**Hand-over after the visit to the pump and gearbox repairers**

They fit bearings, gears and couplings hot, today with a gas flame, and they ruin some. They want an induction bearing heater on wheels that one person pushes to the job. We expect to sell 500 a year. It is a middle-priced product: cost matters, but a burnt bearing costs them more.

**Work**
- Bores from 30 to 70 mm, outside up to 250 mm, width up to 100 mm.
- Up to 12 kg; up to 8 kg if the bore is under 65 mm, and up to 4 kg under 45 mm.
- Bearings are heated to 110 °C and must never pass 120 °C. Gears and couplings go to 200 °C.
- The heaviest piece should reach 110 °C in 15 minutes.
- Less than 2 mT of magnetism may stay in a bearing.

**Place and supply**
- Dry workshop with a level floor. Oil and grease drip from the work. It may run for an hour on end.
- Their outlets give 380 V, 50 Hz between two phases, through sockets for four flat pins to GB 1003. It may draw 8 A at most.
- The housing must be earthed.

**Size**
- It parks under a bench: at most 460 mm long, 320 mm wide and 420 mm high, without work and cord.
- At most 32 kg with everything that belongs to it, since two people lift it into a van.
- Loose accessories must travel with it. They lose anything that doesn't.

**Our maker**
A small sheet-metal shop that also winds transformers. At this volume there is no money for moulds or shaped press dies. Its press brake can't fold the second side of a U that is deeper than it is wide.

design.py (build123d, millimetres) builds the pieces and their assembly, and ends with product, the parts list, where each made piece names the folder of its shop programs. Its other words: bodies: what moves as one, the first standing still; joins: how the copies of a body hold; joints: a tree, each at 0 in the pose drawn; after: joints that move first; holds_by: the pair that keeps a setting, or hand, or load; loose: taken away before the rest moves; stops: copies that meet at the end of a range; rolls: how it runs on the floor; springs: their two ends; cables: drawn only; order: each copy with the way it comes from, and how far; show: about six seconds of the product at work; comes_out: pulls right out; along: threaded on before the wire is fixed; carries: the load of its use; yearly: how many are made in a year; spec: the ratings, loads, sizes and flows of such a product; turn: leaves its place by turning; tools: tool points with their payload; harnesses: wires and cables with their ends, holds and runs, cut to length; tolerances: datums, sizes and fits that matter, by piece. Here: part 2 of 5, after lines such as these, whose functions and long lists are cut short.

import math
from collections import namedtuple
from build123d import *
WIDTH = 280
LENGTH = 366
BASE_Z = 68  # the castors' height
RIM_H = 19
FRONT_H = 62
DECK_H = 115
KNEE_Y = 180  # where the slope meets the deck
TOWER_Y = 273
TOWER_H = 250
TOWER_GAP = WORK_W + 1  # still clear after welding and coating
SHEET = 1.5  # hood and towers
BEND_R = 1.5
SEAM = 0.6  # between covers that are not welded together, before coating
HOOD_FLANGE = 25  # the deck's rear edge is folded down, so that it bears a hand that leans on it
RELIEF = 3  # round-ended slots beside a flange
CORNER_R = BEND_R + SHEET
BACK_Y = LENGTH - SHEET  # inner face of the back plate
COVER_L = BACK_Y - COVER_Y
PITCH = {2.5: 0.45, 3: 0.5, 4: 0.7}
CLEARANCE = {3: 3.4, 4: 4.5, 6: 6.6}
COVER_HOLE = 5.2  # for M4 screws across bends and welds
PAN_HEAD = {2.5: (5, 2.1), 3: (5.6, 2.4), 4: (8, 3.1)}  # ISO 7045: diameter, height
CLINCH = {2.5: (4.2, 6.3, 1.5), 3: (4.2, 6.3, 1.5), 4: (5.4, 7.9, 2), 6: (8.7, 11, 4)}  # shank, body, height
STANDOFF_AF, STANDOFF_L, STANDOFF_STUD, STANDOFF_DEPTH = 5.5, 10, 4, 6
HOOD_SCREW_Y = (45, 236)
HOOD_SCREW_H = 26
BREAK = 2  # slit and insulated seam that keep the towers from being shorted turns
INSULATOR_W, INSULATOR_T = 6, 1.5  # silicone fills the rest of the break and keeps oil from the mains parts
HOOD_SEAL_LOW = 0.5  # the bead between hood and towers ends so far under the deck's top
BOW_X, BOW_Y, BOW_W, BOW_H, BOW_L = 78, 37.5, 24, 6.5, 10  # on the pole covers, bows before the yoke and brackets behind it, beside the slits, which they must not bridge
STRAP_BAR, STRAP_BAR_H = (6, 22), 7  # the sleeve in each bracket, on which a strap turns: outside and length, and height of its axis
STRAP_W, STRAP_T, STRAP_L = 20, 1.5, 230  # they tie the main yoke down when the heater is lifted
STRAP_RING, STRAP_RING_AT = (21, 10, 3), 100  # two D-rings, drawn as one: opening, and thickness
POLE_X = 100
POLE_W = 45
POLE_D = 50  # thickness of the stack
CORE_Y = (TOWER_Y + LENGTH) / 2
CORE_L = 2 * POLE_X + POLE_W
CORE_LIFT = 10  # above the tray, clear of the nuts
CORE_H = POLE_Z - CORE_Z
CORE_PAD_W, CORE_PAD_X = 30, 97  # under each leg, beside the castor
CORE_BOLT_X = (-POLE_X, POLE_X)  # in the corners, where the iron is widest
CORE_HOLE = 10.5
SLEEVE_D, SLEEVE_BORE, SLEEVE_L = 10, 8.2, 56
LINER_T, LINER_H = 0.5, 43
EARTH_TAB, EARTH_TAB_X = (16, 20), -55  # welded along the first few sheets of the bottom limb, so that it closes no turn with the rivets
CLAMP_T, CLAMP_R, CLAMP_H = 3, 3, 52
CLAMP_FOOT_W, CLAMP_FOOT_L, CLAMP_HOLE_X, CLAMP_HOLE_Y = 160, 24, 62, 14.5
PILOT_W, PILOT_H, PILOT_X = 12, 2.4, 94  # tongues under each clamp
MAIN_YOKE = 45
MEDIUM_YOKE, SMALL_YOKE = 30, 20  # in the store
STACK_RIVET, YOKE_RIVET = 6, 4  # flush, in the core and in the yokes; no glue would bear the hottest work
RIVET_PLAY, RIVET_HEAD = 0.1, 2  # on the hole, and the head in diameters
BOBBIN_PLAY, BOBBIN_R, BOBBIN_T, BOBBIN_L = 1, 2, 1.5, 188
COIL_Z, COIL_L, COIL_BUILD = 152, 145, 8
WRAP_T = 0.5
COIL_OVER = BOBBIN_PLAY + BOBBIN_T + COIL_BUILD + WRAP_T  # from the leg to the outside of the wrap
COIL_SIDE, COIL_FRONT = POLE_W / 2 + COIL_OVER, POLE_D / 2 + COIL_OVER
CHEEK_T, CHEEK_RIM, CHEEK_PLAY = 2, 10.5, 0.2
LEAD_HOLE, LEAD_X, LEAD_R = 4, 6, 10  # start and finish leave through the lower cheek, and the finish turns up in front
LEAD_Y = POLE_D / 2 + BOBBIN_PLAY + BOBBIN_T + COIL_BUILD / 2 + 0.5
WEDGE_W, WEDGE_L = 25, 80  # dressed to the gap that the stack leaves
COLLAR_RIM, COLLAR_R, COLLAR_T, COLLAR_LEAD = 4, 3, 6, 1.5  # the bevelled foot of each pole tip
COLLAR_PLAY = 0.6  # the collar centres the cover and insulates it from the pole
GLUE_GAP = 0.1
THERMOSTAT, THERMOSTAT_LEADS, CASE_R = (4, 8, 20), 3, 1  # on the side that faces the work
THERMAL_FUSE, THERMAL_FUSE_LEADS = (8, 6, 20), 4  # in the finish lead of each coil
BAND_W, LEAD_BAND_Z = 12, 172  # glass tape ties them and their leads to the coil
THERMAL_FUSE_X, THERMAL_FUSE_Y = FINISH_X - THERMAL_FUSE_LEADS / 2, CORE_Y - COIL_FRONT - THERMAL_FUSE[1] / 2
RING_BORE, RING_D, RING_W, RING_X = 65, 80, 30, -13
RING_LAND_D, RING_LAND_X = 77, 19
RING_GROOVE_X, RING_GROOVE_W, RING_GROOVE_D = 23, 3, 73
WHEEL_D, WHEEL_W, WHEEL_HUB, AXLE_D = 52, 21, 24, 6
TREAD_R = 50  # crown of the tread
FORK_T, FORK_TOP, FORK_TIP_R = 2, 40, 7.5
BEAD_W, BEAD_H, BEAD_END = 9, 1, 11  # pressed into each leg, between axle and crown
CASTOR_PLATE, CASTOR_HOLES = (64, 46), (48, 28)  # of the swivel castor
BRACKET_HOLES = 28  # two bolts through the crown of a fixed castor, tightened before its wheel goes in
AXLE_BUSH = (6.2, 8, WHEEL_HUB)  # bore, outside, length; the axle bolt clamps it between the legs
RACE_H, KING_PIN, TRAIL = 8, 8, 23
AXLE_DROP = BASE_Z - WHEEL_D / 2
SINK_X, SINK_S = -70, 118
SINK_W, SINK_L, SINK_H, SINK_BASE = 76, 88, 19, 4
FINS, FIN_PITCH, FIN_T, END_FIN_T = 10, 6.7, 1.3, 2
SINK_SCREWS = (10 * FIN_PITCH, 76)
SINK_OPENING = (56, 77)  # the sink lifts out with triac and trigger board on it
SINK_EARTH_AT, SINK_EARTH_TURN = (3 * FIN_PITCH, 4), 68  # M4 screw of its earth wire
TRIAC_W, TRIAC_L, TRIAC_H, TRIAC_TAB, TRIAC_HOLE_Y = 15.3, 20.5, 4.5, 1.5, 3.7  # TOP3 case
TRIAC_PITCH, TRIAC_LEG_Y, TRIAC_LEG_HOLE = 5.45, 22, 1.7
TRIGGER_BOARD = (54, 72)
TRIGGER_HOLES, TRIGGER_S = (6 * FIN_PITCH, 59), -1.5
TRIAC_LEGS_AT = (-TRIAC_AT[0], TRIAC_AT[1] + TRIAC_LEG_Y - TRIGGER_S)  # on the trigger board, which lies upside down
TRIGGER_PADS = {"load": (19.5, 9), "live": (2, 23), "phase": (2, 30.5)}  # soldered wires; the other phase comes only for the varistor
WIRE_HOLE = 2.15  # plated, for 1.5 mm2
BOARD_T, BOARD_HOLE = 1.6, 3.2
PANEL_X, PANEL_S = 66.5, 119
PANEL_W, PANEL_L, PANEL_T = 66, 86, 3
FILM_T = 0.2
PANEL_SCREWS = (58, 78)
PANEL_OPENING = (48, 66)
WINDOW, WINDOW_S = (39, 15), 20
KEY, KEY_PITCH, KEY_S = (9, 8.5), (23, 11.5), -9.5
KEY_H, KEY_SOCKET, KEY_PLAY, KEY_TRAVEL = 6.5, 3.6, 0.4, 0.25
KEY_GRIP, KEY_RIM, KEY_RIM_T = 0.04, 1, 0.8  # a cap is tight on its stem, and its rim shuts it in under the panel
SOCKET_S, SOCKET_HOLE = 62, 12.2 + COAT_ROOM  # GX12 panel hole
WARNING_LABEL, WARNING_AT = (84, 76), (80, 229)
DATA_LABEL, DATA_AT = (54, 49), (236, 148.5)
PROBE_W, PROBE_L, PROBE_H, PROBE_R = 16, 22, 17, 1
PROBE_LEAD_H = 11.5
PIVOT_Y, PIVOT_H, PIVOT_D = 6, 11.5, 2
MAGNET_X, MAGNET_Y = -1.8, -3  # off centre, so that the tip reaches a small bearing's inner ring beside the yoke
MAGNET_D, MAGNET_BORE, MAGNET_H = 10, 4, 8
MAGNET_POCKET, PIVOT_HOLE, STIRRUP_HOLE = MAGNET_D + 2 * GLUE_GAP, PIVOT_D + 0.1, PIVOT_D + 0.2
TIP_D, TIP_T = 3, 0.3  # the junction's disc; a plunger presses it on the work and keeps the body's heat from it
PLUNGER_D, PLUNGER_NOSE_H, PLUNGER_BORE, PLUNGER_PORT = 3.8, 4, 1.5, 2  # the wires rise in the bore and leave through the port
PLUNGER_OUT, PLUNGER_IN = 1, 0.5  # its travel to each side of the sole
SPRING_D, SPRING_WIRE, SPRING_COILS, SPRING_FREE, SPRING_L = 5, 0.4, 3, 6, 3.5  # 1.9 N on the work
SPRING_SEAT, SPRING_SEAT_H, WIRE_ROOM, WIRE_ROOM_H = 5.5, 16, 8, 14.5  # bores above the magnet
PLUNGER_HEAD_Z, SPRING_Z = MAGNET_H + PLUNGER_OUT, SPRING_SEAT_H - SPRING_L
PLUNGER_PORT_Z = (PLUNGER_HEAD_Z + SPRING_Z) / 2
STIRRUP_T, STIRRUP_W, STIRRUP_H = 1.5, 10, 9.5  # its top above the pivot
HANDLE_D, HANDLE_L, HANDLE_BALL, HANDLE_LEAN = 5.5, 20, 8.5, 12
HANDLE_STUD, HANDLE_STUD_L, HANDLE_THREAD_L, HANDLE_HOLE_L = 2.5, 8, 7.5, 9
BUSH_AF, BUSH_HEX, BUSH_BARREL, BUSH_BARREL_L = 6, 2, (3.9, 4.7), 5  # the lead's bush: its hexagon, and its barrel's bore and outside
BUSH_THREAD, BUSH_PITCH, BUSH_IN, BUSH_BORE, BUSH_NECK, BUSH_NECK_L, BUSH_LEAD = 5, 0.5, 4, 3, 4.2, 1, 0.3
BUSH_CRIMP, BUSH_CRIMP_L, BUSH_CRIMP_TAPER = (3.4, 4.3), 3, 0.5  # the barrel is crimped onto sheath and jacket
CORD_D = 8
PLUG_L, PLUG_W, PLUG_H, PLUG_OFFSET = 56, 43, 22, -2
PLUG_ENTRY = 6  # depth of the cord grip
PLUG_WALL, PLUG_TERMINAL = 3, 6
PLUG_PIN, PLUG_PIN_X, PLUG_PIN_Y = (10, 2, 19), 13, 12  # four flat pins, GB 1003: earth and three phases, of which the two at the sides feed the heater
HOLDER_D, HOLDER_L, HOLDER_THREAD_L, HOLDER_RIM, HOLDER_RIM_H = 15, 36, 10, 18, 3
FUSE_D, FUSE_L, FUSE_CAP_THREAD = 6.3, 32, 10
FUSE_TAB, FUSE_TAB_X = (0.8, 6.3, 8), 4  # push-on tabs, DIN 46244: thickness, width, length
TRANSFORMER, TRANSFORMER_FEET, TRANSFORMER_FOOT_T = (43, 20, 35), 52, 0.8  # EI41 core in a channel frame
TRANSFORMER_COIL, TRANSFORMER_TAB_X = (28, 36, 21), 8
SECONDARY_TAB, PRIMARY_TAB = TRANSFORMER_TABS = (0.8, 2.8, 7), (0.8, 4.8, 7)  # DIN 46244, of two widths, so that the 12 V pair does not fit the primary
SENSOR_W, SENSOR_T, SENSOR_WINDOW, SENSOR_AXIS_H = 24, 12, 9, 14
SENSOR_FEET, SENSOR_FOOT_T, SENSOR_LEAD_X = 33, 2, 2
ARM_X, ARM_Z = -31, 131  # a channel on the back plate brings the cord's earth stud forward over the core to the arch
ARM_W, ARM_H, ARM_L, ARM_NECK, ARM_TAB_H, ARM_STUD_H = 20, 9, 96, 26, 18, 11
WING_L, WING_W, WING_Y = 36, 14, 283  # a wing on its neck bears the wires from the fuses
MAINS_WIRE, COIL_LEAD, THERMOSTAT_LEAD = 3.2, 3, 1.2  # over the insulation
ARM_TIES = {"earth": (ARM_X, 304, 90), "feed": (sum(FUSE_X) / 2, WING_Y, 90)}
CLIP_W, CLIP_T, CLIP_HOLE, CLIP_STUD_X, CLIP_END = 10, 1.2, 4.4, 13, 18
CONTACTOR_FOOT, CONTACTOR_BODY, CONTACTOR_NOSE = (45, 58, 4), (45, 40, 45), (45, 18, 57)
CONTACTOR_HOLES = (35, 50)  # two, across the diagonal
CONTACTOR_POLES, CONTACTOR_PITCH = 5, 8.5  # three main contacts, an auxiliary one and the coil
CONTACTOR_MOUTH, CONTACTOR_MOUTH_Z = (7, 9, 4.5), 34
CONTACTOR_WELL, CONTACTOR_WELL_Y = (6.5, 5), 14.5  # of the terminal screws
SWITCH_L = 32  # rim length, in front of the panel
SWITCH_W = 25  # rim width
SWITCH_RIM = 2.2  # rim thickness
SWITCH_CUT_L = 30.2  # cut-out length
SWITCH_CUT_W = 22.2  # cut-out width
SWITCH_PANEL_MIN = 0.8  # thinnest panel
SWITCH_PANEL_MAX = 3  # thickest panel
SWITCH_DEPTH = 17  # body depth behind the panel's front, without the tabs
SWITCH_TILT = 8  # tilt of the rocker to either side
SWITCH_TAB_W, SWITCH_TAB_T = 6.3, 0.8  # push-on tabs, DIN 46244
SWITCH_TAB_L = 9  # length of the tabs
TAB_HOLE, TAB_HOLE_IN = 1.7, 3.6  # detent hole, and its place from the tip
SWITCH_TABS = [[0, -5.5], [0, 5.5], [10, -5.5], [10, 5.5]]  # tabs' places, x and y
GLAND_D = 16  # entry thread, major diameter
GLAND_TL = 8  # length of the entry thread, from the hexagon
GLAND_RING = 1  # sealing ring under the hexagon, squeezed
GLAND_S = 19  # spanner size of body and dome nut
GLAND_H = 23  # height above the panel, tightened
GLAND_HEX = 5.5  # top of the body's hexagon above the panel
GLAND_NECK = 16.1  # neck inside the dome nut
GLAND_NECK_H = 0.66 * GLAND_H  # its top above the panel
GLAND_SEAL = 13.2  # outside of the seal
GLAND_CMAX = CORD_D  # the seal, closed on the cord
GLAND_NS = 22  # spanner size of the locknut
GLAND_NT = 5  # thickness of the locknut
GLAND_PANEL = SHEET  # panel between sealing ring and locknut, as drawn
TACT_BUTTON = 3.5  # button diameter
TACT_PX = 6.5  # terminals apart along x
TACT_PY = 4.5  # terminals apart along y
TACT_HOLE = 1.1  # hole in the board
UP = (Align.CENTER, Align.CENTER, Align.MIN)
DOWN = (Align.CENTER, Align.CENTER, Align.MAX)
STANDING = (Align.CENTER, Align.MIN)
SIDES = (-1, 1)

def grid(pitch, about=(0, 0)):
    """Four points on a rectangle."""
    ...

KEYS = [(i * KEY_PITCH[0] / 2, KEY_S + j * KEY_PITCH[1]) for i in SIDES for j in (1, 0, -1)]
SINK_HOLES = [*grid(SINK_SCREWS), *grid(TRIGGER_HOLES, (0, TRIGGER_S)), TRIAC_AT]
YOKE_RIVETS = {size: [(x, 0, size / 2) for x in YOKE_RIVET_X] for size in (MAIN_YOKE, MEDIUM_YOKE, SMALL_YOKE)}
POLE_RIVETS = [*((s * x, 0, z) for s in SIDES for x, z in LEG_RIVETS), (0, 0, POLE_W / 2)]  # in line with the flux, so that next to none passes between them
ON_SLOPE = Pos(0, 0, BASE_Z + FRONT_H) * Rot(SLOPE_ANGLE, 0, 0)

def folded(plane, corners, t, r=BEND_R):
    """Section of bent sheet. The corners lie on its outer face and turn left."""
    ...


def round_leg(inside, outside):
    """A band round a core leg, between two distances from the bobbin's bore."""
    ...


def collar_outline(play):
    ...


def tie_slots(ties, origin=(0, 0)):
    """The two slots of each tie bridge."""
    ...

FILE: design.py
def make_inner_wall():
    with BuildPart() as wall:
        with BuildSketch(Plane.YZ):
            Rectangle(COVER_L - BREAK, TOWER_H - DECK_H - SHEET, align=Align.MIN)
        extrude(amount=SHEET)
    return wall.part


def seam_outline():
    """The band along saddle, inner walls and caps, from slit to slit."""
    high = TOWER_H - DECK_H
    with BuildSketch(Plane.XZ) as outline:
        with Locations((0, -INSULATOR_W)):
            Rectangle(TOWER_GAP + 2 * INSULATOR_W, high + INSULATOR_W, align=STANDING)
        with Locations((0, high - INSULATOR_W)):
            Rectangle(2 * POLE_X, INSULATOR_W, align=STANDING)
        RectangleRounded(TOWER_GAP, TOWER_H, BEND_R, align=STANDING, mode=Mode.SUBTRACT)
    return outline.sketch


def make_seam_insulator():
    with BuildPart() as insulator:
        extrude(seam_outline(), amount=INSULATOR_T)
    return insulator.part


def make_seam_seal():
    with BuildPart() as seal:
        extrude(seam_outline(), amount=BREAK)
        with BuildSketch(Plane.XY.offset(TOWER_H - DECK_H)):  # the slits behind the poles
            with GridLocations(2 * POLE_X, 0, 2, 1):
                Rectangle(BREAK, (COVER_L - POLE_D) / 2 - COLLAR_RIM - COLLAR_PLAY, align=(Align.CENTER, Align.MAX))
        extrude(amount=-SHEET)
        add(make_seam_insulator(), mode=Mode.SUBTRACT)
    return seal.part


def make_earth_arm():
    """It reaches from the back plate through the core's window beside the cord's earth wire, so that the two make no turn."""
    half = ARM_W / 2
    with BuildPart() as arm:
        extrude(folded(Plane.XZ, [(-half, ARM_H), (-half, 0), (half, 0), (half, ARM_H)], SHEET), amount=ARM_L - ARM_NECK)
        extrude(folded(Plane.YZ, [(-ARM_L, ARM_TAB_H), (-ARM_L, 0), (0, 0)], SHEET), amount=half - CORNER_R, both=True)
        fillet(arm.edges().filter_by(Axis.Y).group_by(Axis.Z)[-1], 4)
        fillet(arm.edges().filter_by(Axis.X).filter_by_position(Axis.Z, ARM_H, ARM_H).group_by(Axis.Y)[0], 4)
        with BuildSketch():
            with Locations((0, WING_Y - BACK_Y)):
                RectangleRounded(WING_L, WING_W, 3, align=(Align.MIN, Align.CENTER))
        extrude(amount=SHEET)
        extrude(tie_slots(ARM_TIES, (ARM_X, BACK_Y)), amount=SHEET, mode=Mode.SUBTRACT)
    return arm.part


def make_strap_bow():
    half, high = BOW_W / 2 + SHEET, BOW_H + SHEET
    with BuildPart() as bow:
        extrude(folded(Plane.XZ, [(half, 0), (half, high), (-half, high), (-half, 0)], SHEET), amount=BOW_L / 2, both=True)
    return bow.part


def make_strap_bracket():
    half, high = STRAP_BAR[1] / 2 + SHEET, STRAP_BAR_H + BOW_L / 2
    with BuildPart() as bracket:
        extrude(folded(Plane.XZ, [(-half, high), (-half, 0), (half, 0), (half, high)], SHEET), amount=BOW_L / 2, both=True)
        fillet(bracket.edges().filter_by(Axis.X).group_by(Axis.Z)[-1], 4)
        with Locations(Pos(0, 0, STRAP_BAR_H) * Rot(0, 90, 0)):
            Hole(CLEARANCE[4] / 2)
    return bracket.part


def make_yoke_strap():
    """Its sewn loop turns on the sleeve, and it hangs behind its tower until the yoke is tied down."""
    wide, high, thick = STRAP_RING
    loop = STRAP_BAR[0] / 2
    low, back = STRAP_BAR_H - loop - STRAP_T, LENGTH - CORE_Y + thick
    with BuildPart() as strap:
        with BuildSketch(Plane.YZ):
            with Locations((BOW_Y, STRAP_BAR_H)):
                Circle(loop + STRAP_T)
            Polygon((BOW_Y, low), (back, low), (back, low - STRAP_L), (back + STRAP_T, low - STRAP_L), (back + STRAP_T, low + STRAP_T), (BOW_Y, low + STRAP_T), align=None)
            with Locations((BOW_Y, STRAP_BAR_H)):
                Circle(loop, mode=Mode.SUBTRACT)
        extrude(amount=STRAP_W / 2, both=True)
        with Locations((0, back - thick / 2, low - STRAP_RING_AT)):
            Box(wide + 2 * thick, thick, high + 2 * thick)
            Box(wide, thick, high, mode=Mode.SUBTRACT)
    return strap.part


def make_pole_seal():
    """Silicone between pole and collar."""
    with BuildPart() as seal:
        with BuildSketch():
            Rectangle(POLE_W + 2 * SEAM, POLE_D + 2 * SEAM)
            with GridLocations(POLE_W, POLE_D, 2, 2):
                Circle(1.5)
            Rectangle(POLE_W, POLE_D, mode=Mode.SUBTRACT)
        extrude(amount=COLLAR_T)
    return seal.part


def make_collar_seal():
    """Silicone between collar and shell, cut when the shell comes off."""
    with BuildPart() as seal:
        with BuildSketch():
            add(collar_outline(COLLAR_PLAY))
            add(collar_outline(0), mode=Mode.SUBTRACT)
        extrude(amount=-SHEET)
    return seal.part


# ---- Hood


def make_hood_top():
    with BuildPart() as top:
        extrude(folded(Plane.YZ, [(TOWER_Y - SEAM, DECK_H - HOOD_FLANGE), (TOWER_Y - SEAM, DECK_H), (KNEE_Y, DECK_H), (0, FRONT_H), (0, RIM_H)], SHEET), amount=WIDTH / 2 - SHEET, both=True)
        with BuildSketch(Plane(Pos(0, 0, -BASE_Z) * ON_SLOPE)):
            for at, opening, screws in (((SINK_X, SINK_S), SINK_OPENING, SINK_SCREWS), ((PANEL_X, PANEL_S), PANEL_OPENING, PANEL_SCREWS)):
                with Locations(at):
                    RectangleRounded(*opening, 3)
                    with GridLocations(*screws, 2, 2):
                        Circle(CLEARANCE[3] / 2)
            with Locations((0, SOCKET_S)):
                Circle(SOCKET_HOLE / 2)
        extrude(amount=-SHEET, mode=Mode.SUBTRACT)
    return top.part


def make_hood_side():
    with BuildPart() as side:
        with BuildSketch(Plane.YZ) as outline:
            Polygon((0, RIM_H), (TOWER_Y - SEAM, RIM_H), (TOWER_Y - SEAM, DECK_H), (KNEE_Y, DECK_H), (0, FRONT_H), align=None)
            fillet([outline.vertices().sort_by_distance(p)[0] for p in ((TOWER_Y - SEAM, DECK_H), (KNEE_Y, DECK_H), (0, FRONT_H))], CORNER_R)
            with Locations(*[(y, HOOD_SCREW_H) for y in HOOD_SCREW_Y]):
                Circle(COVER_HOLE / 2, mode=Mode.SUBTRACT)
        extrude(amount=SHEET / 2, both=True)
    return side.part


def make_hood_seal():
    """Silicone in the hollow between the hood's rear bend and the towers, and down the joint at both sides; cut when the hood comes off."""
    with BuildPart() as seal:
        with BuildSketch(Plane.YZ):
            with Locations((-SEAM - CORNER_R, DECK_H - CORNER_R)):
                Rectangle(SEAM + CORNER_R, CORNER_R - HOOD_SEAL_LOW, align=Align.MIN)
                Circle(CORNER_R, mode=Mode.SUBTRACT)
        extrude(amount=WIDTH / 2, both=True)
        with Locations(*[(s * (WIDTH - SHEET) / 2, -SEAM / 2, RIM_H) for s in SIDES]):
            Box(SHEET, SEAM, DECK_H - CORNER_R - RIM_H, align=UP)
    return seal.part


def make_warning_label():
    with BuildPart() as label:
        with BuildSketch():
            RectangleRounded(*WARNING_LABEL, 1)
        extrude(amount=FILM_T)
    return label.part


def make_data_label():
    with BuildPart() as label:
        with BuildSketch():
            RectangleRounded(*DATA_LABEL, 1)
        extrude(amount=FILM_T)
    return label.part


# ---- Magnetic circuit


def rivet_mouths(rivets, thick):
    """Both ends of each rivet hole through a stack."""
    return [Pos(x, s * thick / 2, z) * Rot(-s * 90, 0, 0) for x, _, z in rivets for s in SIDES]


def core_stack():
    with BuildPart() as stack:
        with BuildSketch(Plane.XZ):
            Rectangle(CORE_L, CORE_H, align=STANDING)
            with Locations((0, POLE_W)):
                Rectangle(CORE_L - 2 * POLE_W, CORE_H, align=STANDING, mode=Mode.SUBTRACT)
            with Locations(*[(x, POLE_W / 2) for x in CORE_BOLT_X]):
                Circle(CORE_HOLE / 2, mode=Mode.SUBTRACT)
        extrude(amount=POLE_D / 2, both=True)
    return stack.part


def make_u_core():
    with BuildPart() as core:
        add(core_stack())
        with Locations(*rivet_mouths(POLE_RIVETS, POLE_D)):
            CounterSinkHole((STACK_RIVET + RIVET_PLAY) / 2, RIVET_HEAD * STACK_RIVET / 2, counter_sink_angle=90)
    return core.part


def make_core_clamp():
    with BuildPart() as clamp:
        with BuildSketch(Plane.XZ) as outline:
            RectangleRounded(CORE_L, CLAMP_H, 3, align=STANDING)
            with GridLocations(2 * PILOT_X, 0, 2, 1):
                Rectangle(PILOT_W, 2 * PILOT_H)
            chamfer(outline.vertices().group_by(Axis.Y)[0], 1)
            Rectangle(CLAMP_FOOT_W, CLAMP_R + CLAMP_T, align=STANDING, mode=Mode.SUBTRACT)
            with GridLocations(CLAMP_FOOT_W + RELIEF, 0, 2, 1):  # reliefs beside the foot
                SlotCenterToCenter(2 * (CLAMP_R + CLAMP_T) + RELIEF, RELIEF, rotation=90, mode=Mode.SUBTRACT)
            with Locations(*[(x, CORE_LIFT + POLE_W / 2) for x in CORE_BOLT_X]):
                Circle(CORE_HOLE / 2, mode=Mode.SUBTRACT)
        extrude(amount=CLAMP_T)
        extrude(folded(Plane.YZ, [(-CLAMP_T, CORE_LIFT), (-CLAMP_T, 0), (CLAMP_FOOT_L, 0)], CLAMP_T, CLAMP_R), amount=CLAMP_FOOT_W / 2, both=True)
        with Locations(*[(s * CLAMP_HOLE_X, CLAMP_HOLE_Y, CLAMP_T) for s in SIDES]):
            Hole(CLINCH[6][0] / 2)
    return clamp.part


def make_core_pad():
    with BuildPart() as pad:
        Box(CORE_PAD_W, POLE_D, CORE_LIFT, align=UP)
    return pad.part


def make_clamp_liner():
    with BuildPart() as liner:
        with BuildSketch(Plane.XZ):
            Rectangle(CORE_L, LINER_H)
            with Locations(*[(x, 0) for x in CORE_BOLT_X]):
                Circle(CORE_HOLE / 2, mode=Mode.SUBTRACT)
        extrude(amount=LINER_T / 2, both=True)
    return liner.part


def make_core_earth_tab():
    with BuildPart() as tab:
        with BuildSketch(Plane.XZ) as outline:
            Rectangle(*EARTH_TAB, align=STANDING)
            fillet(outline.vertices().group_by(Axis.Y)[-1], 4)
        extrude(amount=-SHEET)
    return tab.part


def make_bolt_sleeve():
    with BuildPart() as sleeve:
        Cylinder(SLEEVE_D / 2, SLEEVE_L, align=DOWN)
        Hole(SLEEVE_BORE / 2)
    return sleeve.part


def make_bobbin_tube():
    with BuildPart() as tube:
        extrude(round_leg(0, BOBBIN_T), amount=BOBBIN_L)
    return tube.part


def make_bobbin_cheek():
    with BuildPart() as cheek:
        extrude(round_leg(BOBBIN_T + CHEEK_PLAY, BOBBIN_T + CHEEK_RIM), amount=CHEEK_T)
        with Locations(*[(s * LEAD_X, -LEAD_Y, CHEEK_T) for s in SIDES]):
            Hole(LEAD_HOLE / 2)
    return cheek.part


def make_primary_coil():
    """The room that the winding and its layer paper fill"""
    with BuildPart() as coil:
        extrude(round_leg(BOBBIN_T, BOBBIN_T + COIL_BUILD), amount=COIL_L)
    return coil.part


def make_coil_wrap():
    with BuildPart() as wrap:
        extrude(round_leg(BOBBIN_T + COIL_BUILD, BOBBIN_T + COIL_BUILD + WRAP_T), amount=COIL_L)
    return wrap.part


def taut_outline(corners, grow):
    """Drawn tight round circles, each a centre and a radius, counted anticlockwise."""
    runs = []
    for (a, ra), (b, rb) in zip(corners, corners[1:] + corners[:1]):
        out = (b - a).normalized().rotate(Axis.Z, -math.degrees(math.acos((ra - rb) / (b - a).length)))
        runs.append((a + out * (ra + grow), b + out * (rb + grow)))
    with BuildSketch() as outline:
        with BuildLine():
            for (start, end), (next_start, _) in zip(runs, runs[1:] + runs[:1]):
                Line(start, end)
                TangentArc(end, next_start, tangent=end - start)
        make_face()
    return outline.sketch


def coil_band(inward, in_front):
    """Tape round the right coil and the rounded corners of what lies on its inner side and on its front."""
    bore = (POLE_W + 2 * (BOBBIN_PLAY - BOBBIN_R), POLE_D + 2 * (BOBBIN_PLAY - BOBBIN_R))
    inner_front, inner_rear, outer_front, outer_rear = ((Vector(p), COIL_OVER - BOBBIN_PLAY + BOBBIN_R) for p in grid(bore))
    corners = [outer_front, outer_rear, inner_rear, *inward, inner_front, *in_front]
    with BuildPart() as band:
        with BuildSketch():
            add(taut_outline(corners, WRAP_T))
            add(taut_outline(corners, 0), mode=Mode.SUBTRACT)
        extrude(amount=BAND_W / 2, both=True)
    return band.part


def make_cut_out_band():
    thermostat = [(Vector(CASE_R - COIL_SIDE - THERMOSTAT[0], -s * (THERMOSTAT[1] / 2 - CASE_R)), CASE_R) for s in SIDES]
    fuse = [(Vector(THERMAL_FUSE_X - POLE_X + s * (THERMAL_FUSE[0] / 2 - CASE_R), CASE_R - COIL_FRONT - THERMAL_FUSE[1]), CASE_R) for s in SIDES]
    return coil_band(thermostat, fuse)


def make_lead_band():
    thermostat_leads = [(Vector(-COIL_SIDE - THERMOSTAT_LEAD, 0), THERMOSTAT_LEAD)]  # a twisted pair
    fuse_leads = [(Vector(THERMAL_FUSE_X - POLE_X + s * THERMAL_FUSE_LEADS / 2, -COIL_FRONT - COIL_LEAD / 2), COIL_LEAD / 2) for s in SIDES]
    return coil_band(thermostat_leads, fuse_leads)


def make_bobbin_wedge():
    with BuildPart() as wedge:
        with BuildSketch(Plane.XZ) as outline:
            Rectangle(WEDGE_W, WEDGE_L, align=(Align.CENTER, Align.MAX))
            chamfer(outline.vertices().group_by(Axis.Y)[0], WEDGE_W / 5)
        extrude(amount=BOBBIN_PLAY / 2, both=True)
    return wedge.part


def make_pole_collar():
    with BuildPart() as collar:
        with BuildSketch():
            add(collar_outline(0))
            Rectangle(POLE_W + 2 * SEAM, POLE_D + 2 * SEAM, mode=Mode.SUBTRACT)
            with GridLocations(POLE_W, POLE_D, 2, 2):  # reliefs for the leg's corners
                Circle(1.5, mode=Mode.SUBTRACT)
        extrude(amount=COLLAR_T)
        chamfer(collar.faces().sort_by(Axis.Z)[-1].outer_wire().edges(), COLLAR_LEAD)
    return collar.part


def yoke_stack(size):
    with BuildPart() as stack:
        Box(CORE_L, size, size, align=UP)
    return stack.part


def riveted_yoke(size, d):
    with BuildPart() as yoke:
        add(yoke_stack(size))
        with Locations(*rivet_mouths(YOKE_RIVETS[size], size)):
            CounterSinkHole((d + RIVET_PLAY) / 2, RIVET_HEAD * d / 2, counter_sink_angle=90)
    return yoke.part


def make_main_yoke():
    return riveted_yoke(MAIN_YOKE, YOKE_RIVET)


def make_medium_yoke():
    return riveted_yoke(MEDIUM_YOKE, YOKE_RIVET)


def make_small_yoke():
    return riveted_yoke(SMALL_YOKE, YOKE_RIVET)


def flush_rivet(d, grip):
    head = RIVET_HEAD * d
    end, neck = grip / 2, (grip - head + d) / 2
    with BuildPart() as rivet:
        with BuildSketch(Plane.XZ):
            Polygon((0, -end), (head / 2, -end), (d / 2, -neck), (d / 2, neck), (head / 2, end), (0, end), align=None)
        revolve(axis=Axis.Z)
    return rivet.part


def make_yoke_rivet():
    return flush_rivet(YOKE_RIVET, MAIN_YOKE)


def make_medium_yoke_rivet():
    return flush_rivet(YOKE_RIVET, MEDIUM_YOKE)


def make_small_yoke_rivet():
    return flush_rivet(YOKE_RIVET, SMALL_YOKE)


def make_pole_rivet():
    return flush_rivet(STACK_RIVET, POLE_D)


def make_sample_ring():
    with BuildPart() as ring:
        with BuildSketch() as section:
            with Locations((0, RING_BORE / 2)):
                Rectangle(RING_LAND_X, (RING_D - RING_BORE) / 2, align=Align.MIN)
                Rectangle(RING_W, (RING_LAND_D - RING_BORE) / 2, align=Align.MIN)
            chamfer(section.vertices().group_by(Axis.X)[0] + section.vertices().group_by(Axis.X)[-1], 1)
            with Locations((RING_GROOVE_X, RING_GROOVE_D / 2)):
                Rectangle(RING_GROOVE_W, RING_D, align=Align.MIN, mode=Mode.SUBTRACT)
        revolve(axis=Axis.X)
    return ring.part


# ---- Controls


def sink_section():
    with BuildSketch(Plane.XZ) as section:
        Rectangle(SINK_W, SINK_BASE, align=STANDING)
        with GridLocations(FIN_PITCH, 0, FINS, 1):
            Rectangle(FIN_T, SINK_H, align=STANDING)
        with GridLocations(SINK_W - END_FIN_T, 0, 2, 1):
            Rectangle(END_FIN_T, SINK_H, align=STANDING)
        fillet(section.vertices(), 0.5)
    return section.sketch


def make_heat_sink():
    with BuildPart() as sink:
        extrude(sink_section(), amount=SINK_L / 2, both=True)
        with Locations(*SINK_HOLES):
            Cylinder(3 / 2, SINK_BASE, align=UP, mode=Mode.SUBTRACT)  # M3, through the base between the fins
        with Locations(SINK_EARTH_AT):
            Cylinder(4 / 2, SINK_BASE, align=UP, mode=Mode.SUBTRACT)  # M4
    return sink.part


def panel_face(window_play):
    """Outline of the panel with its window, key and screw holes."""
    with BuildSketch() as face:
        RectangleRounded(PANEL_W, PANEL_L, 1)
        with Locations((0, WINDOW_S)):
            RectangleRounded(WINDOW[0] + 2 * window_play, WINDOW[1] + 2 * window_play, 1.5 + window_play, mode=Mode.SUBTRACT)
        with Locations(*KEYS):
            RectangleRounded(KEY[0] + 2 * KEY_PLAY, KEY[1] + 2 * KEY_PLAY, 1, mode=Mode.SUBTRACT)
        with GridLocations(*PANEL_SCREWS, 2, 2):
            Circle(CLEARANCE[3] / 2, mode=Mode.SUBTRACT)
    return face.sketch


def make_panel_plate():
    with BuildPart() as plate:
        extrude(panel_face(GLUE_GAP), amount=PANEL_T)
    return plate.part


def make_panel_film():
    with BuildPart() as film:
        extrude(panel_face(-0.5), amount=FILM_T)  # it laps over the window's edge
    return film.part


def make_display_window():
    with BuildPart() as window:
        with BuildSketch():
            RectangleRounded(*WINDOW, 1.5)
        extrude(amount=PANEL_T)
    return window.part


def make_control_board():
    with BuildPart() as board:
        with BuildSketch():
            RectangleRounded(PANEL_W, PANEL_L, 2)
            with GridLocations(*PANEL_SCREWS, 2, 2):
                Circle(BOARD_HOLE / 2, mode=Mode.SUBTRACT)
            with Locations(*KEYS):
                with GridLocations(TACT_PX, TACT_PY, 2, 2):
                    Circle(TACT_HOLE / 2, mode=Mode.SUBTRACT)
        extrude(amount=BOARD_T)
    return board.part

def make_trigger_board():
    with BuildPart() as board:
        with BuildSketch():
            RectangleRounded(*TRIGGER_BOARD, 2)
            with GridLocations(*TRIGGER_HOLES, 2, 2):
                Circle(BOARD_HOLE / 2, mode=Mode.SUBTRACT)
            with Locations(TRIAC_LEGS_AT):
                with GridLocations(TRIAC_PITCH, 0, 3, 1):
                    Circle(TRIAC_LEG_HOLE / 2, mode=Mode.SUBTRACT)
            with Locations(*TRIGGER_PADS.values()):
                Circle(WIRE_HOLE / 2, mode=Mode.SUBTRACT)
        extrude(amount=BOARD_T)
    return board.part


# ---- Probe


def make_probe_body():
    with BuildPart() as body:
        Box(PROBE_W, PROBE_L, PROBE_H, align=UP)
        fillet(body.edges().filter_by(Axis.Z), PROBE_R)
        with Locations((MAGNET_X, MAGNET_Y)):
            for d, depth in ((MAGNET_POCKET, MAGNET_H), (WIRE_ROOM, WIRE_ROOM_H), (SPRING_SEAT, SPRING_SEAT_H)):
                Cylinder(d / 2, depth, align=UP, mode=Mode.SUBTRACT)
        with BuildSketch(Plane.XZ.offset(-MAGNET_Y)):
            with Locations((MAGNET_X, PROBE_LEAD_H)):
                Circle(BUSH_THREAD / 2)  # M5 x 0.5
            with Locations((MAGNET_X, MAGNET_H / 2)):
                Circle(3 / 2)  # M3
        extrude(amount=PROBE_L, mode=Mode.SUBTRACT)
        with BuildSketch(Plane.YZ):
            with Locations((MAGNET_Y, MAGNET_H / 2)):
                Circle(3 / 2)  # M3
        extrude(amount=PROBE_W, mode=Mode.SUBTRACT)
        with BuildSketch(Plane.YZ):
            with Locations((PIVOT_Y, PIVOT_H)):
                Circle(PIVOT_HOLE / 2)
        extrude(amount=PROBE_W, both=True, mode=Mode.SUBTRACT)
    return body.part


def lead_bush(waist):
    """The barrel's middle has the bore and outside of 'waist'."""
    middle, half = BUSH_HEX + BUSH_BARREL_L / 2, BUSH_CRIMP_L / 2
    sections = ((BUSH_HEX, BUSH_BARREL), (middle - half - BUSH_CRIMP_TAPER, BUSH_BARREL), (middle - half, waist),
                (middle + half, waist), (middle + half + BUSH_CRIMP_TAPER, BUSH_BARREL), (BUSH_HEX + BUSH_BARREL_L, BUSH_BARREL))
    with BuildPart() as bush:
        with Locations((0, 0, -BUSH_NECK_L)):
            Cylinder(BUSH_THREAD / 2, BUSH_IN - BUSH_NECK_L, align=DOWN)
        chamfer(bush.edges().sort_by(Axis.Z)[0], BUSH_LEAD)
        Cylinder(BUSH_NECK / 2, BUSH_NECK_L, align=DOWN)
        with BuildSketch():
            RegularPolygon(BUSH_AF / 2, 6, major_radius=False)
        extrude(amount=BUSH_HEX)
        with Locations((0, 0, BUSH_HEX)):
            CounterSinkHole(BUSH_BORE / 2, BUSH_BARREL[0] / 2, counter_sink_angle=118)
        with BuildSketch(Plane.XZ):
            Polygon(*[(outside / 2, z) for z, (_, outside) in sections], *[(bore / 2, z) for z, (bore, _) in sections[::-1]], align=None)
        revolve(axis=Axis.Z)
    return bush.part


def make_lead_bush():
    return lead_bush(BUSH_CRIMP)


def make_probe_plunger():
    with BuildPart() as plunger:
        for d, bottom, top in ((TIP_D, TIP_T, PLUNGER_NOSE_H), (PLUNGER_D, PLUNGER_NOSE_H, SPRING_SEAT_H - PLUNGER_IN), (SPRING_D, PLUNGER_HEAD_Z, SPRING_Z)):
            with Locations((0, 0, bottom)):
                Cylinder(d / 2, top - bottom, align=UP)
        Cylinder(PLUNGER_BORE / 2, PLUNGER_PORT_Z, align=UP, mode=Mode.SUBTRACT)
        with Locations(Pos(0, 0, PLUNGER_PORT_Z) * Rot(0, 90, 0)):
            Hole(PLUNGER_PORT / 2)
    return plunger.part


def make_probe_spring():
    with BuildPart() as spring:
        Cylinder(SPRING_D / 2, SPRING_L, align=UP)
        Hole(SPRING_D / 2 - SPRING_WIRE)
    return spring.part


def stirrup_blank():
    side, tip = PROBE_W / 2 + STIRRUP_T, -3.5
    with BuildPart() as blank:
        extrude(folded(Plane.XZ, [(side, tip), (side, STIRRUP_H), (-side, STIRRUP_H), (-side, tip)], STIRRUP_T, STIRRUP_T / 2), amount=STIRRUP_W / 2, both=True)
        fillet(blank.edges().filter_by(Axis.X).group_by(Axis.Z)[0], 2)
        with Locations((0, 0, STIRRUP_H)):
            Hole(HANDLE_STUD / 2)
    return blank.part


def make_probe_stirrup():
    with BuildPart() as stirrup:
        add(stirrup_blank())
        with Locations(*[Rot(0, s * 90, 0) * Pos(0, 0, PROBE_W / 2 + STIRRUP_T) for s in SIDES]):
            CounterSinkHole(STIRRUP_HOLE / 2, RIVET_HEAD * PIVOT_D / 2, counter_sink_angle=90)
    return stirrup.part


def make_probe_rivet():
    return flush_rivet(PIVOT_D, PROBE_W + 2 * STIRRUP_T)


def make_probe_handle():
    with BuildPart() as handle:
        with BuildSketch(Plane.XZ):
            Rectangle(HANDLE_D, HANDLE_L, align=STANDING)
            with Locations((0, HANDLE_L)):
                Circle(HANDLE_BALL / 2)
            split(bisect_by=Plane.YZ)
        revolve(axis=Axis.Z)
        Cylinder(HANDLE_STUD / 2, HANDLE_THREAD_L, align=UP, mode=Mode.SUBTRACT)  # M2.5
        Cylinder((HANDLE_STUD - PITCH[HANDLE_STUD]) / 2, HANDLE_HOLE_L, align=UP, mode=Mode.SUBTRACT)
    return handle.part


def make_thermocouple_tip():
    with BuildPart() as tip:
        Cylinder(TIP_D / 2, TIP_T, align=UP)
    return tip.part


# ---- Castors


def make_castor_wheel(axle):
    r, half = WHEEL_D / 2, WHEEL_W / 2
    with BuildPart() as wheel:
        with BuildSketch() as section:
            Rectangle(WHEEL_W, WHEEL_D, align=STANDING)
            with Locations((0, r - TREAD_R)):
                Circle(TREAD_R, mode=Mode.INTERSECT)
            fillet(section.vertices().group_by(Axis.Y)[-1], 3)
            with Locations(*[(s * half, 0.54 * r) for s in SIDES]):  # dished between hub and rim
                RectangleRounded(half, 0.54 * r, 2.5, mode=Mode.SUBTRACT)
            Rectangle(WHEEL_HUB - 0.6, axle / 2 + 2.8, align=STANDING)
            Rectangle(WHEEL_HUB, axle / 2 + 0.1, align=STANDING, mode=Mode.SUBTRACT)
        revolve(axis=Axis.X)
    return wheel.part


def castor_fork(top, trail):
    """Pressed crown and legs."""
    side = WHEEL_HUB / 2 + FORK_T
    with BuildPart() as fork:
        extrude(folded(Plane.XZ, [(side, -BASE_Z), (side, top), (-side, top), (-side, -BASE_Z)], FORK_T), amount=WHEEL_D, both=True)
        with BuildSketch(Plane.YZ):
            with Locations((-trail, -AXLE_DROP)):
                Circle(FORK_TIP_R)
            with Locations((-trail / 5, top - FORK_T)):
                Rectangle(FORK_TOP + trail / 2.5, 2 * FORK_T)
            make_hull()
        extrude(amount=side, both=True, mode=Mode.INTERSECT)
        axle, crown = Vector(-trail, -AXLE_DROP), Vector(-trail / 2, top)
        for s in SIDES:
            with BuildSketch(Plane.YZ.offset(s * side)):
                SlotCenterPoint((axle + crown) / 2, axle + (crown - axle).normalized() * BEAD_END, BEAD_W)
            extrude(amount=s * BEAD_H, taper=60)
    return fork.part


def make_fixed_castor_bracket():
    with BuildPart() as bracket:
        add(castor_fork(0, 0))
        with GridLocations(0, BRACKET_HOLES, 1, 2):
            Hole(CLEARANCE[6] / 2, FORK_T)
        with Locations(Pos(0, 0, -AXLE_DROP) * Rot(0, 90, 0)):
            Hole(AXLE_BUSH[0] / 2)
    return bracket.part


def make_swivel_castor_plate():
    crown = 2 * FORK_T + RACE_H + 0.1
    with BuildPart() as plate:
        with BuildSketch():
            RectangleRounded(*CASTOR_PLATE, 5)
            with GridLocations(*CASTOR_HOLES, 2, 2):
                Circle(CLEARANCE[6] / 2, mode=Mode.SUBTRACT)
        extrude(amount=-FORK_T)
        with Locations((0, 0, -FORK_T)):  # upper ball race
            Cone(FORK_TOP / 2 - 1, FORK_TOP / 2 - 5, RACE_H / 2 + 0.9, align=DOWN)
        Cylinder(KING_PIN / 2, crown, align=DOWN)
        with Locations((0, 0, -crown)):  # the king pin is riveted under the fork
            Cylinder(KING_PIN / 2 + 3, 1.5, align=DOWN)
    return plate.part


def make_swivel_castor_fork():
    side = WHEEL_HUB / 2 + FORK_T
    with BuildPart() as fork:
        add(castor_fork(-FORK_T - RACE_H, TRAIL))
        with Locations(Pos(0, -TRAIL, -AXLE_DROP) * Rot(0, 90, 0)):  # the riveted axle
            Cylinder(AXLE_D / 2, 2 * side)
        with Locations(*[Pos(s * side, -TRAIL, -AXLE_DROP) * Rot(0, s * 90, 0) for s in SIDES]):
            Cylinder(0.8 * AXLE_D, 2.5, align=UP)
        fillet(fork.edges().group_by(Axis.X)[0] + fork.edges().group_by(Axis.X)[-1], 2.2)
        with Locations((0, 0, -FORK_T - RACE_H)):  # lower ball race
            Cone(FORK_TOP / 2, FORK_TOP / 2 - 1, RACE_H / 2 - 1, align=UP)
            Cylinder(KING_PIN / 2 + 0.1, 2 * RACE_H, mode=Mode.SUBTRACT)
    return fork.part


# ---- Bought electrical parts


def make_triac():
    leg, end = (1.3, 0.6), TRIAC_L - TRIAC_HOLE_Y
    with BuildPart() as triac:
        with Locations((0, end, 0)):
            Box(TRIAC_W, TRIAC_L, TRIAC_TAB, align=(Align.CENTER, Align.MAX, Align.MIN))
            Box(TRIAC_W, TRIAC_L - 8, TRIAC_H, align=(Align.CENTER, Align.MAX, Align.MIN))
        Hole(4.1 / 2)
        with GridLocations(TRIAC_PITCH, 0, 3, 1):  # legs, bent up through the board
            with Locations((0, end, 3)):
                Box(leg[0], TRIAC_LEG_Y - end, leg[1], align=(Align.CENTER, Align.MIN, Align.MIN))
            with Locations((0, TRIAC_LEG_Y, 3)):
                Box(*leg, STANDOFF_L, align=UP)
    return triac.part


def make_transformer():
    with BuildPart() as transformer:
        Box(*TRANSFORMER, align=UP)
        fillet(transformer.edges().filter_by(Axis.Y).group_by(Axis.Z)[-1], 1.5)
        with BuildSketch():
            RectangleRounded(TRANSFORMER_FEET + 9, TRANSFORMER[1], 4)
            with GridLocations(TRANSFORMER_FEET, 0, 2, 1):
                Circle(CLEARANCE[3] / 2, mode=Mode.SUBTRACT)
        extrude(amount=TRANSFORMER_FOOT_T)
        with BuildSketch(Plane.XZ):
            with Locations((0, TRANSFORMER[2] / 2)):
                RectangleRounded(TRANSFORMER_COIL[0], TRANSFORMER_COIL[2], 2)
        extrude(amount=TRANSFORMER_COIL[1] / 2, both=True)
        for side, (thick, wide, long) in zip(SIDES, TRANSFORMER_TABS):  # push-on tabs: secondary in front, primary behind
            with Locations(*[(s * TRANSFORMER_TAB_X, side * (TRANSFORMER_COIL[1] + long) / 2, TRANSFORMER[2] / 2) for s in SIDES]):
                Box(wide, long, thick)
    return transformer.part


def make_contactor():
    with BuildPart() as contactor:
        for block in (CONTACTOR_FOOT, CONTACTOR_BODY, CONTACTOR_NOSE):
            Box(*block, align=UP)
        chamfer(contactor.faces().sort_by(Axis.Z)[-1].edges(), 1)
        with Locations(*grid(CONTACTOR_HOLES)[::3]):
            Hole(CLEARANCE[4] / 2)
        with Locations((0, 0, CONTACTOR_MOUTH_Z)):
            with GridLocations(CONTACTOR_PITCH, CONTACTOR_BODY[1] - CONTACTOR_MOUTH[1], CONTACTOR_POLES, 2):
                Box(*CONTACTOR_MOUTH, mode=Mode.SUBTRACT)
        with Locations((0, 0, CONTACTOR_BODY[2] - CONTACTOR_WELL[1])):
            with GridLocations(CONTACTOR_PITCH, 2 * CONTACTOR_WELL_Y, CONTACTOR_POLES, 2):
                Cylinder(CONTACTOR_WELL[0] / 2, CONTACTOR_WELL[1], align=UP, mode=Mode.SUBTRACT)
                Cylinder(PAN_HEAD[3][0] / 2, PAN_HEAD[3][1], align=UP)
                with Locations((0, 0, PAN_HEAD[3][1])):
                    Box(PAN_HEAD[3][0] + 0.4, 0.8, 2, mode=Mode.SUBTRACT)
    return contactor.part


def make_current_transformer():
    with BuildPart() as sensor:
        with BuildSketch(Plane.YZ):
            Rectangle(SENSOR_W, SENSOR_AXIS_H, align=STANDING)
            with Locations((0, SENSOR_AXIS_H)):
                Circle(SENSOR_W / 2)
                Circle(SENSOR_WINDOW / 2, mode=Mode.SUBTRACT)
        extrude(amount=SENSOR_T / 2, both=True)
        with BuildSketch():
            RectangleRounded(SENSOR_T, SENSOR_FEET + 8, 4)
            with GridLocations(0, SENSOR_FEET, 1, 2):
                Circle(CLEARANCE[3] / 2, mode=Mode.SUBTRACT)
        extrude(amount=SENSOR_FOOT_T)
    return sensor.part


def make_thermostat():
    with BuildPart() as thermostat:
        Box(*THERMOSTAT)
        fillet(thermostat.edges().filter_by(Axis.Z), CASE_R)
    return thermostat.part


def make_thermal_fuse():
    with BuildPart() as fuse:
        Box(*THERMAL_FUSE)
        fillet(fuse.edges().filter_by(Axis.Z), CASE_R)
    return fuse.part


def make_p_clip(bore):
    with BuildPart() as clip:
        with BuildSketch(Plane.XZ):
            Rectangle(CLIP_END, 2 * CLIP_T, align=Align.MIN)  # both legs, screwed shut
            with Locations((0, CLIP_T + bore / 2)):
                Circle(CLIP_T + bore / 2)
                Circle(bore / 2, mode=Mode.SUBTRACT)
        extrude(amount=CLIP_W / 2, both=True)
        fillet(clip.edges().filter_by(Axis.Z).group_by(Axis.X)[-1], 0.4 * CLIP_W)
        with Locations((CLIP_STUD_X, 0)):
            Hole(CLIP_HOLE / 2)
    return clip.part


def make_key_cap():
    with BuildPart() as cap:
        with BuildSketch(Plane.XY.offset(-KEY_SOCKET)):
            RectangleRounded(*KEY, 0.8)
        extrude(amount=KEY_H)
        chamfer(cap.faces().sort_by(Axis.Z)[-1].edges(), 0.3)
        with BuildSketch(Plane.XY.offset(-KEY_SOCKET)):
            RectangleRounded(KEY[0] + 2 * KEY_RIM, KEY[1] + 2 * KEY_RIM, KEY_RIM)
        extrude(amount=KEY_RIM_T)
        Cylinder((TACT_BUTTON - KEY_GRIP) / 2, KEY_SOCKET, align=DOWN, mode=Mode.SUBTRACT)
    return cap.part


def make_fuse_holder():
    with BuildPart() as holder:
        Cylinder(HOLDER_RIM / 2, HOLDER_RIM_H, align=UP)
        Cylinder(HOLDER_D / 2, HOLDER_THREAD_L, align=DOWN)
        Cylinder(HOLDER_D / 2 - 1.5, HOLDER_L, align=DOWN)
        with Locations(*[(s * FUSE_TAB_X, 0, -HOLDER_L) for s in SIDES]):  # push-on tabs; the upper one is the far contact, and takes the supply
            Box(*FUSE_TAB, align=DOWN)
        with Locations((0, 0, HOLDER_RIM_H)):
            CounterBoreHole(FUSE_D / 2 + 0.15, FUSE_CAP_THREAD / 2, 2 * HOLDER_RIM_H, FUSE_L)
    return holder.part


def make_fuse_cap():
    with BuildPart() as cap:
        with BuildSketch():
            Circle(HOLDER_D / 2)
            with PolarLocations(HOLDER_D / 2, 16):
                Circle(0.7, mode=Mode.SUBTRACT)
        extrude(amount=8)
        Cylinder(FUSE_CAP_THREAD / 2, 5, align=DOWN)
        Cylinder(FUSE_D / 2 + 0.15, 5, align=DOWN, mode=Mode.SUBTRACT)
    return cap.part


def make_fuse():
    with BuildPart() as fuse:
        Cylinder(FUSE_D / 2 - 0.3, FUSE_L, align=DOWN)
        with Locations((0, 0, 0), (0, 0, FUSE_D - FUSE_L)):
            Cylinder(FUSE_D / 2, FUSE_D, align=DOWN)
    return fuse.part


def make_mains_plug():
    tail = PLUG_OFFSET - PLUG_L / 2
    with BuildPart() as plug:
        with BuildSketch() as outline:
            with Locations((PLUG_OFFSET, 0)):
                Ellipse(0.58 * PLUG_L, PLUG_W / 2)
                Rectangle(PLUG_L, PLUG_L, mode=Mode.INTERSECT)
            fillet(outline.vertices(), 8)
        extrude(amount=-PLUG_H)
        fillet(plug.faces().sort_by(Axis.Z)[0].edges(), 3)
        fillet(plug.faces().sort_by(Axis.Z)[-1].edges(), 1)
        with BuildSketch(Plane.XY.offset(-PLUG_H / 2)):  # room for the cord's cores
            add(outline.sketch)
            offset(amount=-PLUG_WALL)
            with Locations((tail, 0)):
                Rectangle(2 * PLUG_ENTRY, PLUG_W, mode=Mode.SUBTRACT)
        extrude(amount=PLUG_TERMINAL / 2, both=True, mode=Mode.SUBTRACT)
        with Locations(Pos(tail, 0, -PLUG_H / 2) * Rot(0, 90, 0)):  # cord entry
            Cylinder(CORD_D / 2 + 0.2, 2 * PLUG_ENTRY, mode=Mode.SUBTRACT)
        with Locations((tail + 8, 0, 0)):  # well of the cover screw
            Hole(3, 4)
        add(make_mains_plug_pins(), mode=Mode.SUBTRACT)
    return plug.part


def make_mains_plug_pins():
    with BuildPart() as pins:
        with BuildSketch(*[Plane((x, y, 0), (1, 0, 0), (0, -1, 0)) for x, y in ((0, PLUG_PIN_Y), (0, -PLUG_PIN_Y), (PLUG_PIN_X, 0))], Plane.YZ.offset(-PLUG_PIN_X)) as blade:
            with Locations((0, -PLUG_H / 2)):
                Rectangle(PLUG_PIN[0], PLUG_PIN[2] + PLUG_H / 2, align=STANDING)
            fillet(blade.vertices().group_by(Axis.Y)[-1], 3)
        extrude(amount=PLUG_PIN[1] / 2, both=True)
        with Locations(*[(s * x, s * y, -PLUG_H / 2) for x, y in ((0, PLUG_PIN_Y), (PLUG_PIN_X, 0)) for s in SIDES]):  # terminals, shut in by the cover
            Box(PLUG_TERMINAL, PLUG_TERMINAL, PLUG_TERMINAL)
    return pins.part


def make_switch_housing():
    with BuildPart() as housing:
        with Locations((0, 0, SWITCH_RIM / 2)):
            Box(SWITCH_L, SWITCH_W, SWITCH_RIM)
        fillet(housing.edges().filter_by(Axis.Z), 1)
        chamfer(housing.faces().sort_by(Axis.Z)[-1].edges(), 0.5)
        with Locations((0, 0, -SWITCH_DEPTH / 2)):
            Box(SWITCH_CUT_L - 0.3, SWITCH_CUT_W - 0.3, SWITCH_DEPTH)
        with BuildSketch(Plane.XZ):  # snap wedges at both ends; their slopes take every panel thickness
            end = SWITCH_CUT_L / 2 - 0.2
            Polygon((end, -SWITCH_PANEL_MIN), (end + 0.75, -SWITCH_PANEL_MAX - 0.4), (end, -SWITCH_DEPTH * 0.65), align=None)
            mirror(about=Plane.YZ)
        extrude(amount=SWITCH_CUT_W * 0.22, both=True)
        with Locations((0, 0, -2.5 - SWITCH_L / 10)):  # well for the rocker
            Box(SWITCH_CUT_L - 2.3, SWITCH_CUT_W - 1.7, SWITCH_L, align=UP, mode=Mode.SUBTRACT)
        with Locations(Location((0, 0, SWITCH_RIM / 2), (90, 0, 0))):
            Cylinder(0.65, SWITCH_CUT_W - 0.8, mode=Mode.SUBTRACT)  # the rocker's pivots snap in here
        with Locations(*[(x, y, -SWITCH_DEPTH - SWITCH_TAB_L / 2) for x, y in SWITCH_TABS]):
            Box(SWITCH_TAB_T, SWITCH_TAB_W, SWITCH_TAB_L)
        with Locations(*[Location((x, y, TAB_HOLE_IN - SWITCH_DEPTH - SWITCH_TAB_L), (0, 90, 0)) for x, y in SWITCH_TABS]):
            Cylinder(TAB_HOLE / 2, 2, mode=Mode.SUBTRACT)
    return housing.part


def make_switch_rocker():
    r, slope = SWITCH_CUT_L / 2 - 1.3, math.tan(math.radians(SWITCH_TILT))
    top = SWITCH_RIM / 2 + 0.3  # height of the V's bottom above the pivot
    with BuildPart() as level:
        with BuildSketch(Plane.XZ):
            Circle(r)
            Polygon((0, top), (r, top + r * slope), (r, -2), (-r, -2), (-r, top + r * slope), align=None, mode=Mode.INTERSECT)
        extrude(amount=SWITCH_CUT_W / 2 - 1, both=True)
        with Locations(Location((0, 0, 0), (90, 0, 0))):
            Cylinder(0.6, SWITCH_CUT_W - 0.9)
        with BuildSketch(Plane(Location((0.55 * r, 0, top + 0.55 * r * slope), (0, -SWITCH_TILT, 0)))):
            Rectangle(r * 0.4, 0.6)  # I: on
        extrude(amount=-0.2, mode=Mode.SUBTRACT)
        with BuildSketch(Plane(Location((-0.55 * r, 0, top + 0.55 * r * slope), (0, SWITCH_TILT, 0)))):
            Circle(r * 0.2)  # O: off
            Circle(r * 0.2 - 0.5, mode=Mode.SUBTRACT)
        extrude(amount=-0.2, mode=Mode.SUBTRACT)
    with BuildPart() as rocker:
        with Locations(Location((0, 0, SWITCH_RIM / 2), (0, -SWITCH_TILT, 0))):
            add(level.part)
    return rocker.part


def gland_hexagon(s, z, h):
    with BuildPart() as hexagon:
        with Locations((0, 0, z)):
            Cylinder(0.578 * s, h, align=UP)
        chamfer(hexagon.faces().sort_by(Axis.Z)[-1].edges(), 0.05 * s)
        with BuildSketch(Plane.XY.offset(z)):
            RegularPolygon(s / 2, 6, major_radius=False)
        extrude(amount=h, mode=Mode.INTERSECT)
    return hexagon.part


def make_gland_body():
    r, top, end = GLAND_D / 2, GLAND_NECK_H, GLAND_RING - GLAND_TL
    with BuildPart() as body:
        add(gland_hexagon(GLAND_S, GLAND_RING, GLAND_HEX - GLAND_RING))
        with BuildSketch(Plane.XZ):  # entry thread below, neck for the dome nut above
            Polygon((0, end), (r - 0.7, end), (r, end + 0.7), (r, GLAND_RING + 0.5), (GLAND_NECK / 2, GLAND_RING + 0.5), (GLAND_NECK / 2, top), (0, top), align=None)
        revolve(axis=Axis.Z)
        with BuildSketch(Plane.XZ):  # cable bore, and the pocket of the seal
            Polygon((0, -GLAND_TL - 1), (GLAND_CMAX / 2 + 0.4, -GLAND_TL - 1), (GLAND_CMAX / 2 + 0.4, GLAND_HEX), (GLAND_SEAL / 2, GLAND_HEX), (GLAND_SEAL / 2, top + 1), (0, top + 1), align=None)
        revolve(axis=Axis.Z, mode=Mode.SUBTRACT)
    return body.part


def make_gland_seal():
    with BuildPart() as seal:
        with BuildSketch(Plane.XZ):
            Polygon((GLAND_CMAX / 2, GLAND_HEX), (GLAND_SEAL / 2 - 0.05, GLAND_HEX), (GLAND_SEAL / 2 - 0.05, 0.7 * GLAND_H), (GLAND_CMAX / 2 + 0.6, 0.93 * GLAND_H), (GLAND_CMAX / 2, 0.93 * GLAND_H), align=None)
        revolve(axis=Axis.Z)
        with BuildSketch():  # the sealing ring under the hexagon
            Circle(GLAND_S / 2)
            Circle(GLAND_D / 2 + 0.1, mode=Mode.SUBTRACT)
        extrude(amount=GLAND_RING)
    return seal.part


def make_gland_dome_nut():
    low, mouth = GLAND_HEX + 1, GLAND_CMAX / 2 + 0.7
    with BuildPart() as nut:
        add(gland_hexagon(GLAND_S, low, 0.64 * GLAND_H - low))
        with BuildSketch(Plane.XZ):  # the rounded dome
            with BuildLine():
                Polyline((0, low), (0.48 * GLAND_S, low), (0.48 * GLAND_S, 0.7 * GLAND_H))
                RadiusArc((0.48 * GLAND_S, 0.7 * GLAND_H), (mouth + 0.5, GLAND_H), -0.42 * GLAND_S)
                Polyline((mouth + 0.5, GLAND_H), (0, GLAND_H), (0, low))
            make_face()
        revolve(axis=Axis.Z)
        with BuildSketch(Plane.XZ):  # thread, then the cone that squeezes the seal
            Polygon((0, low - 1), (GLAND_NECK / 2 + 0.05, low - 1), (GLAND_NECK / 2 + 0.05, 0.67 * GLAND_H), (GLAND_SEAL / 2, 0.7 * GLAND_H + 0.1), (mouth, 0.93 * GLAND_H), (mouth, GLAND_H + 1), (0, GLAND_H + 1), align=None)
        revolve(axis=Axis.Z, mode=Mode.SUBTRACT)
    return nut.part


def make_gland_locknut():
    with BuildPart() as nut:
        add(gland_hexagon(GLAND_NS, GLAND_PANEL, GLAND_NT), rotation=(180, 0, 0))
        Cylinder(GLAND_D / 2 + 0.05, 4 * GLAND_H, mode=Mode.SUBTRACT)
    return nut.part
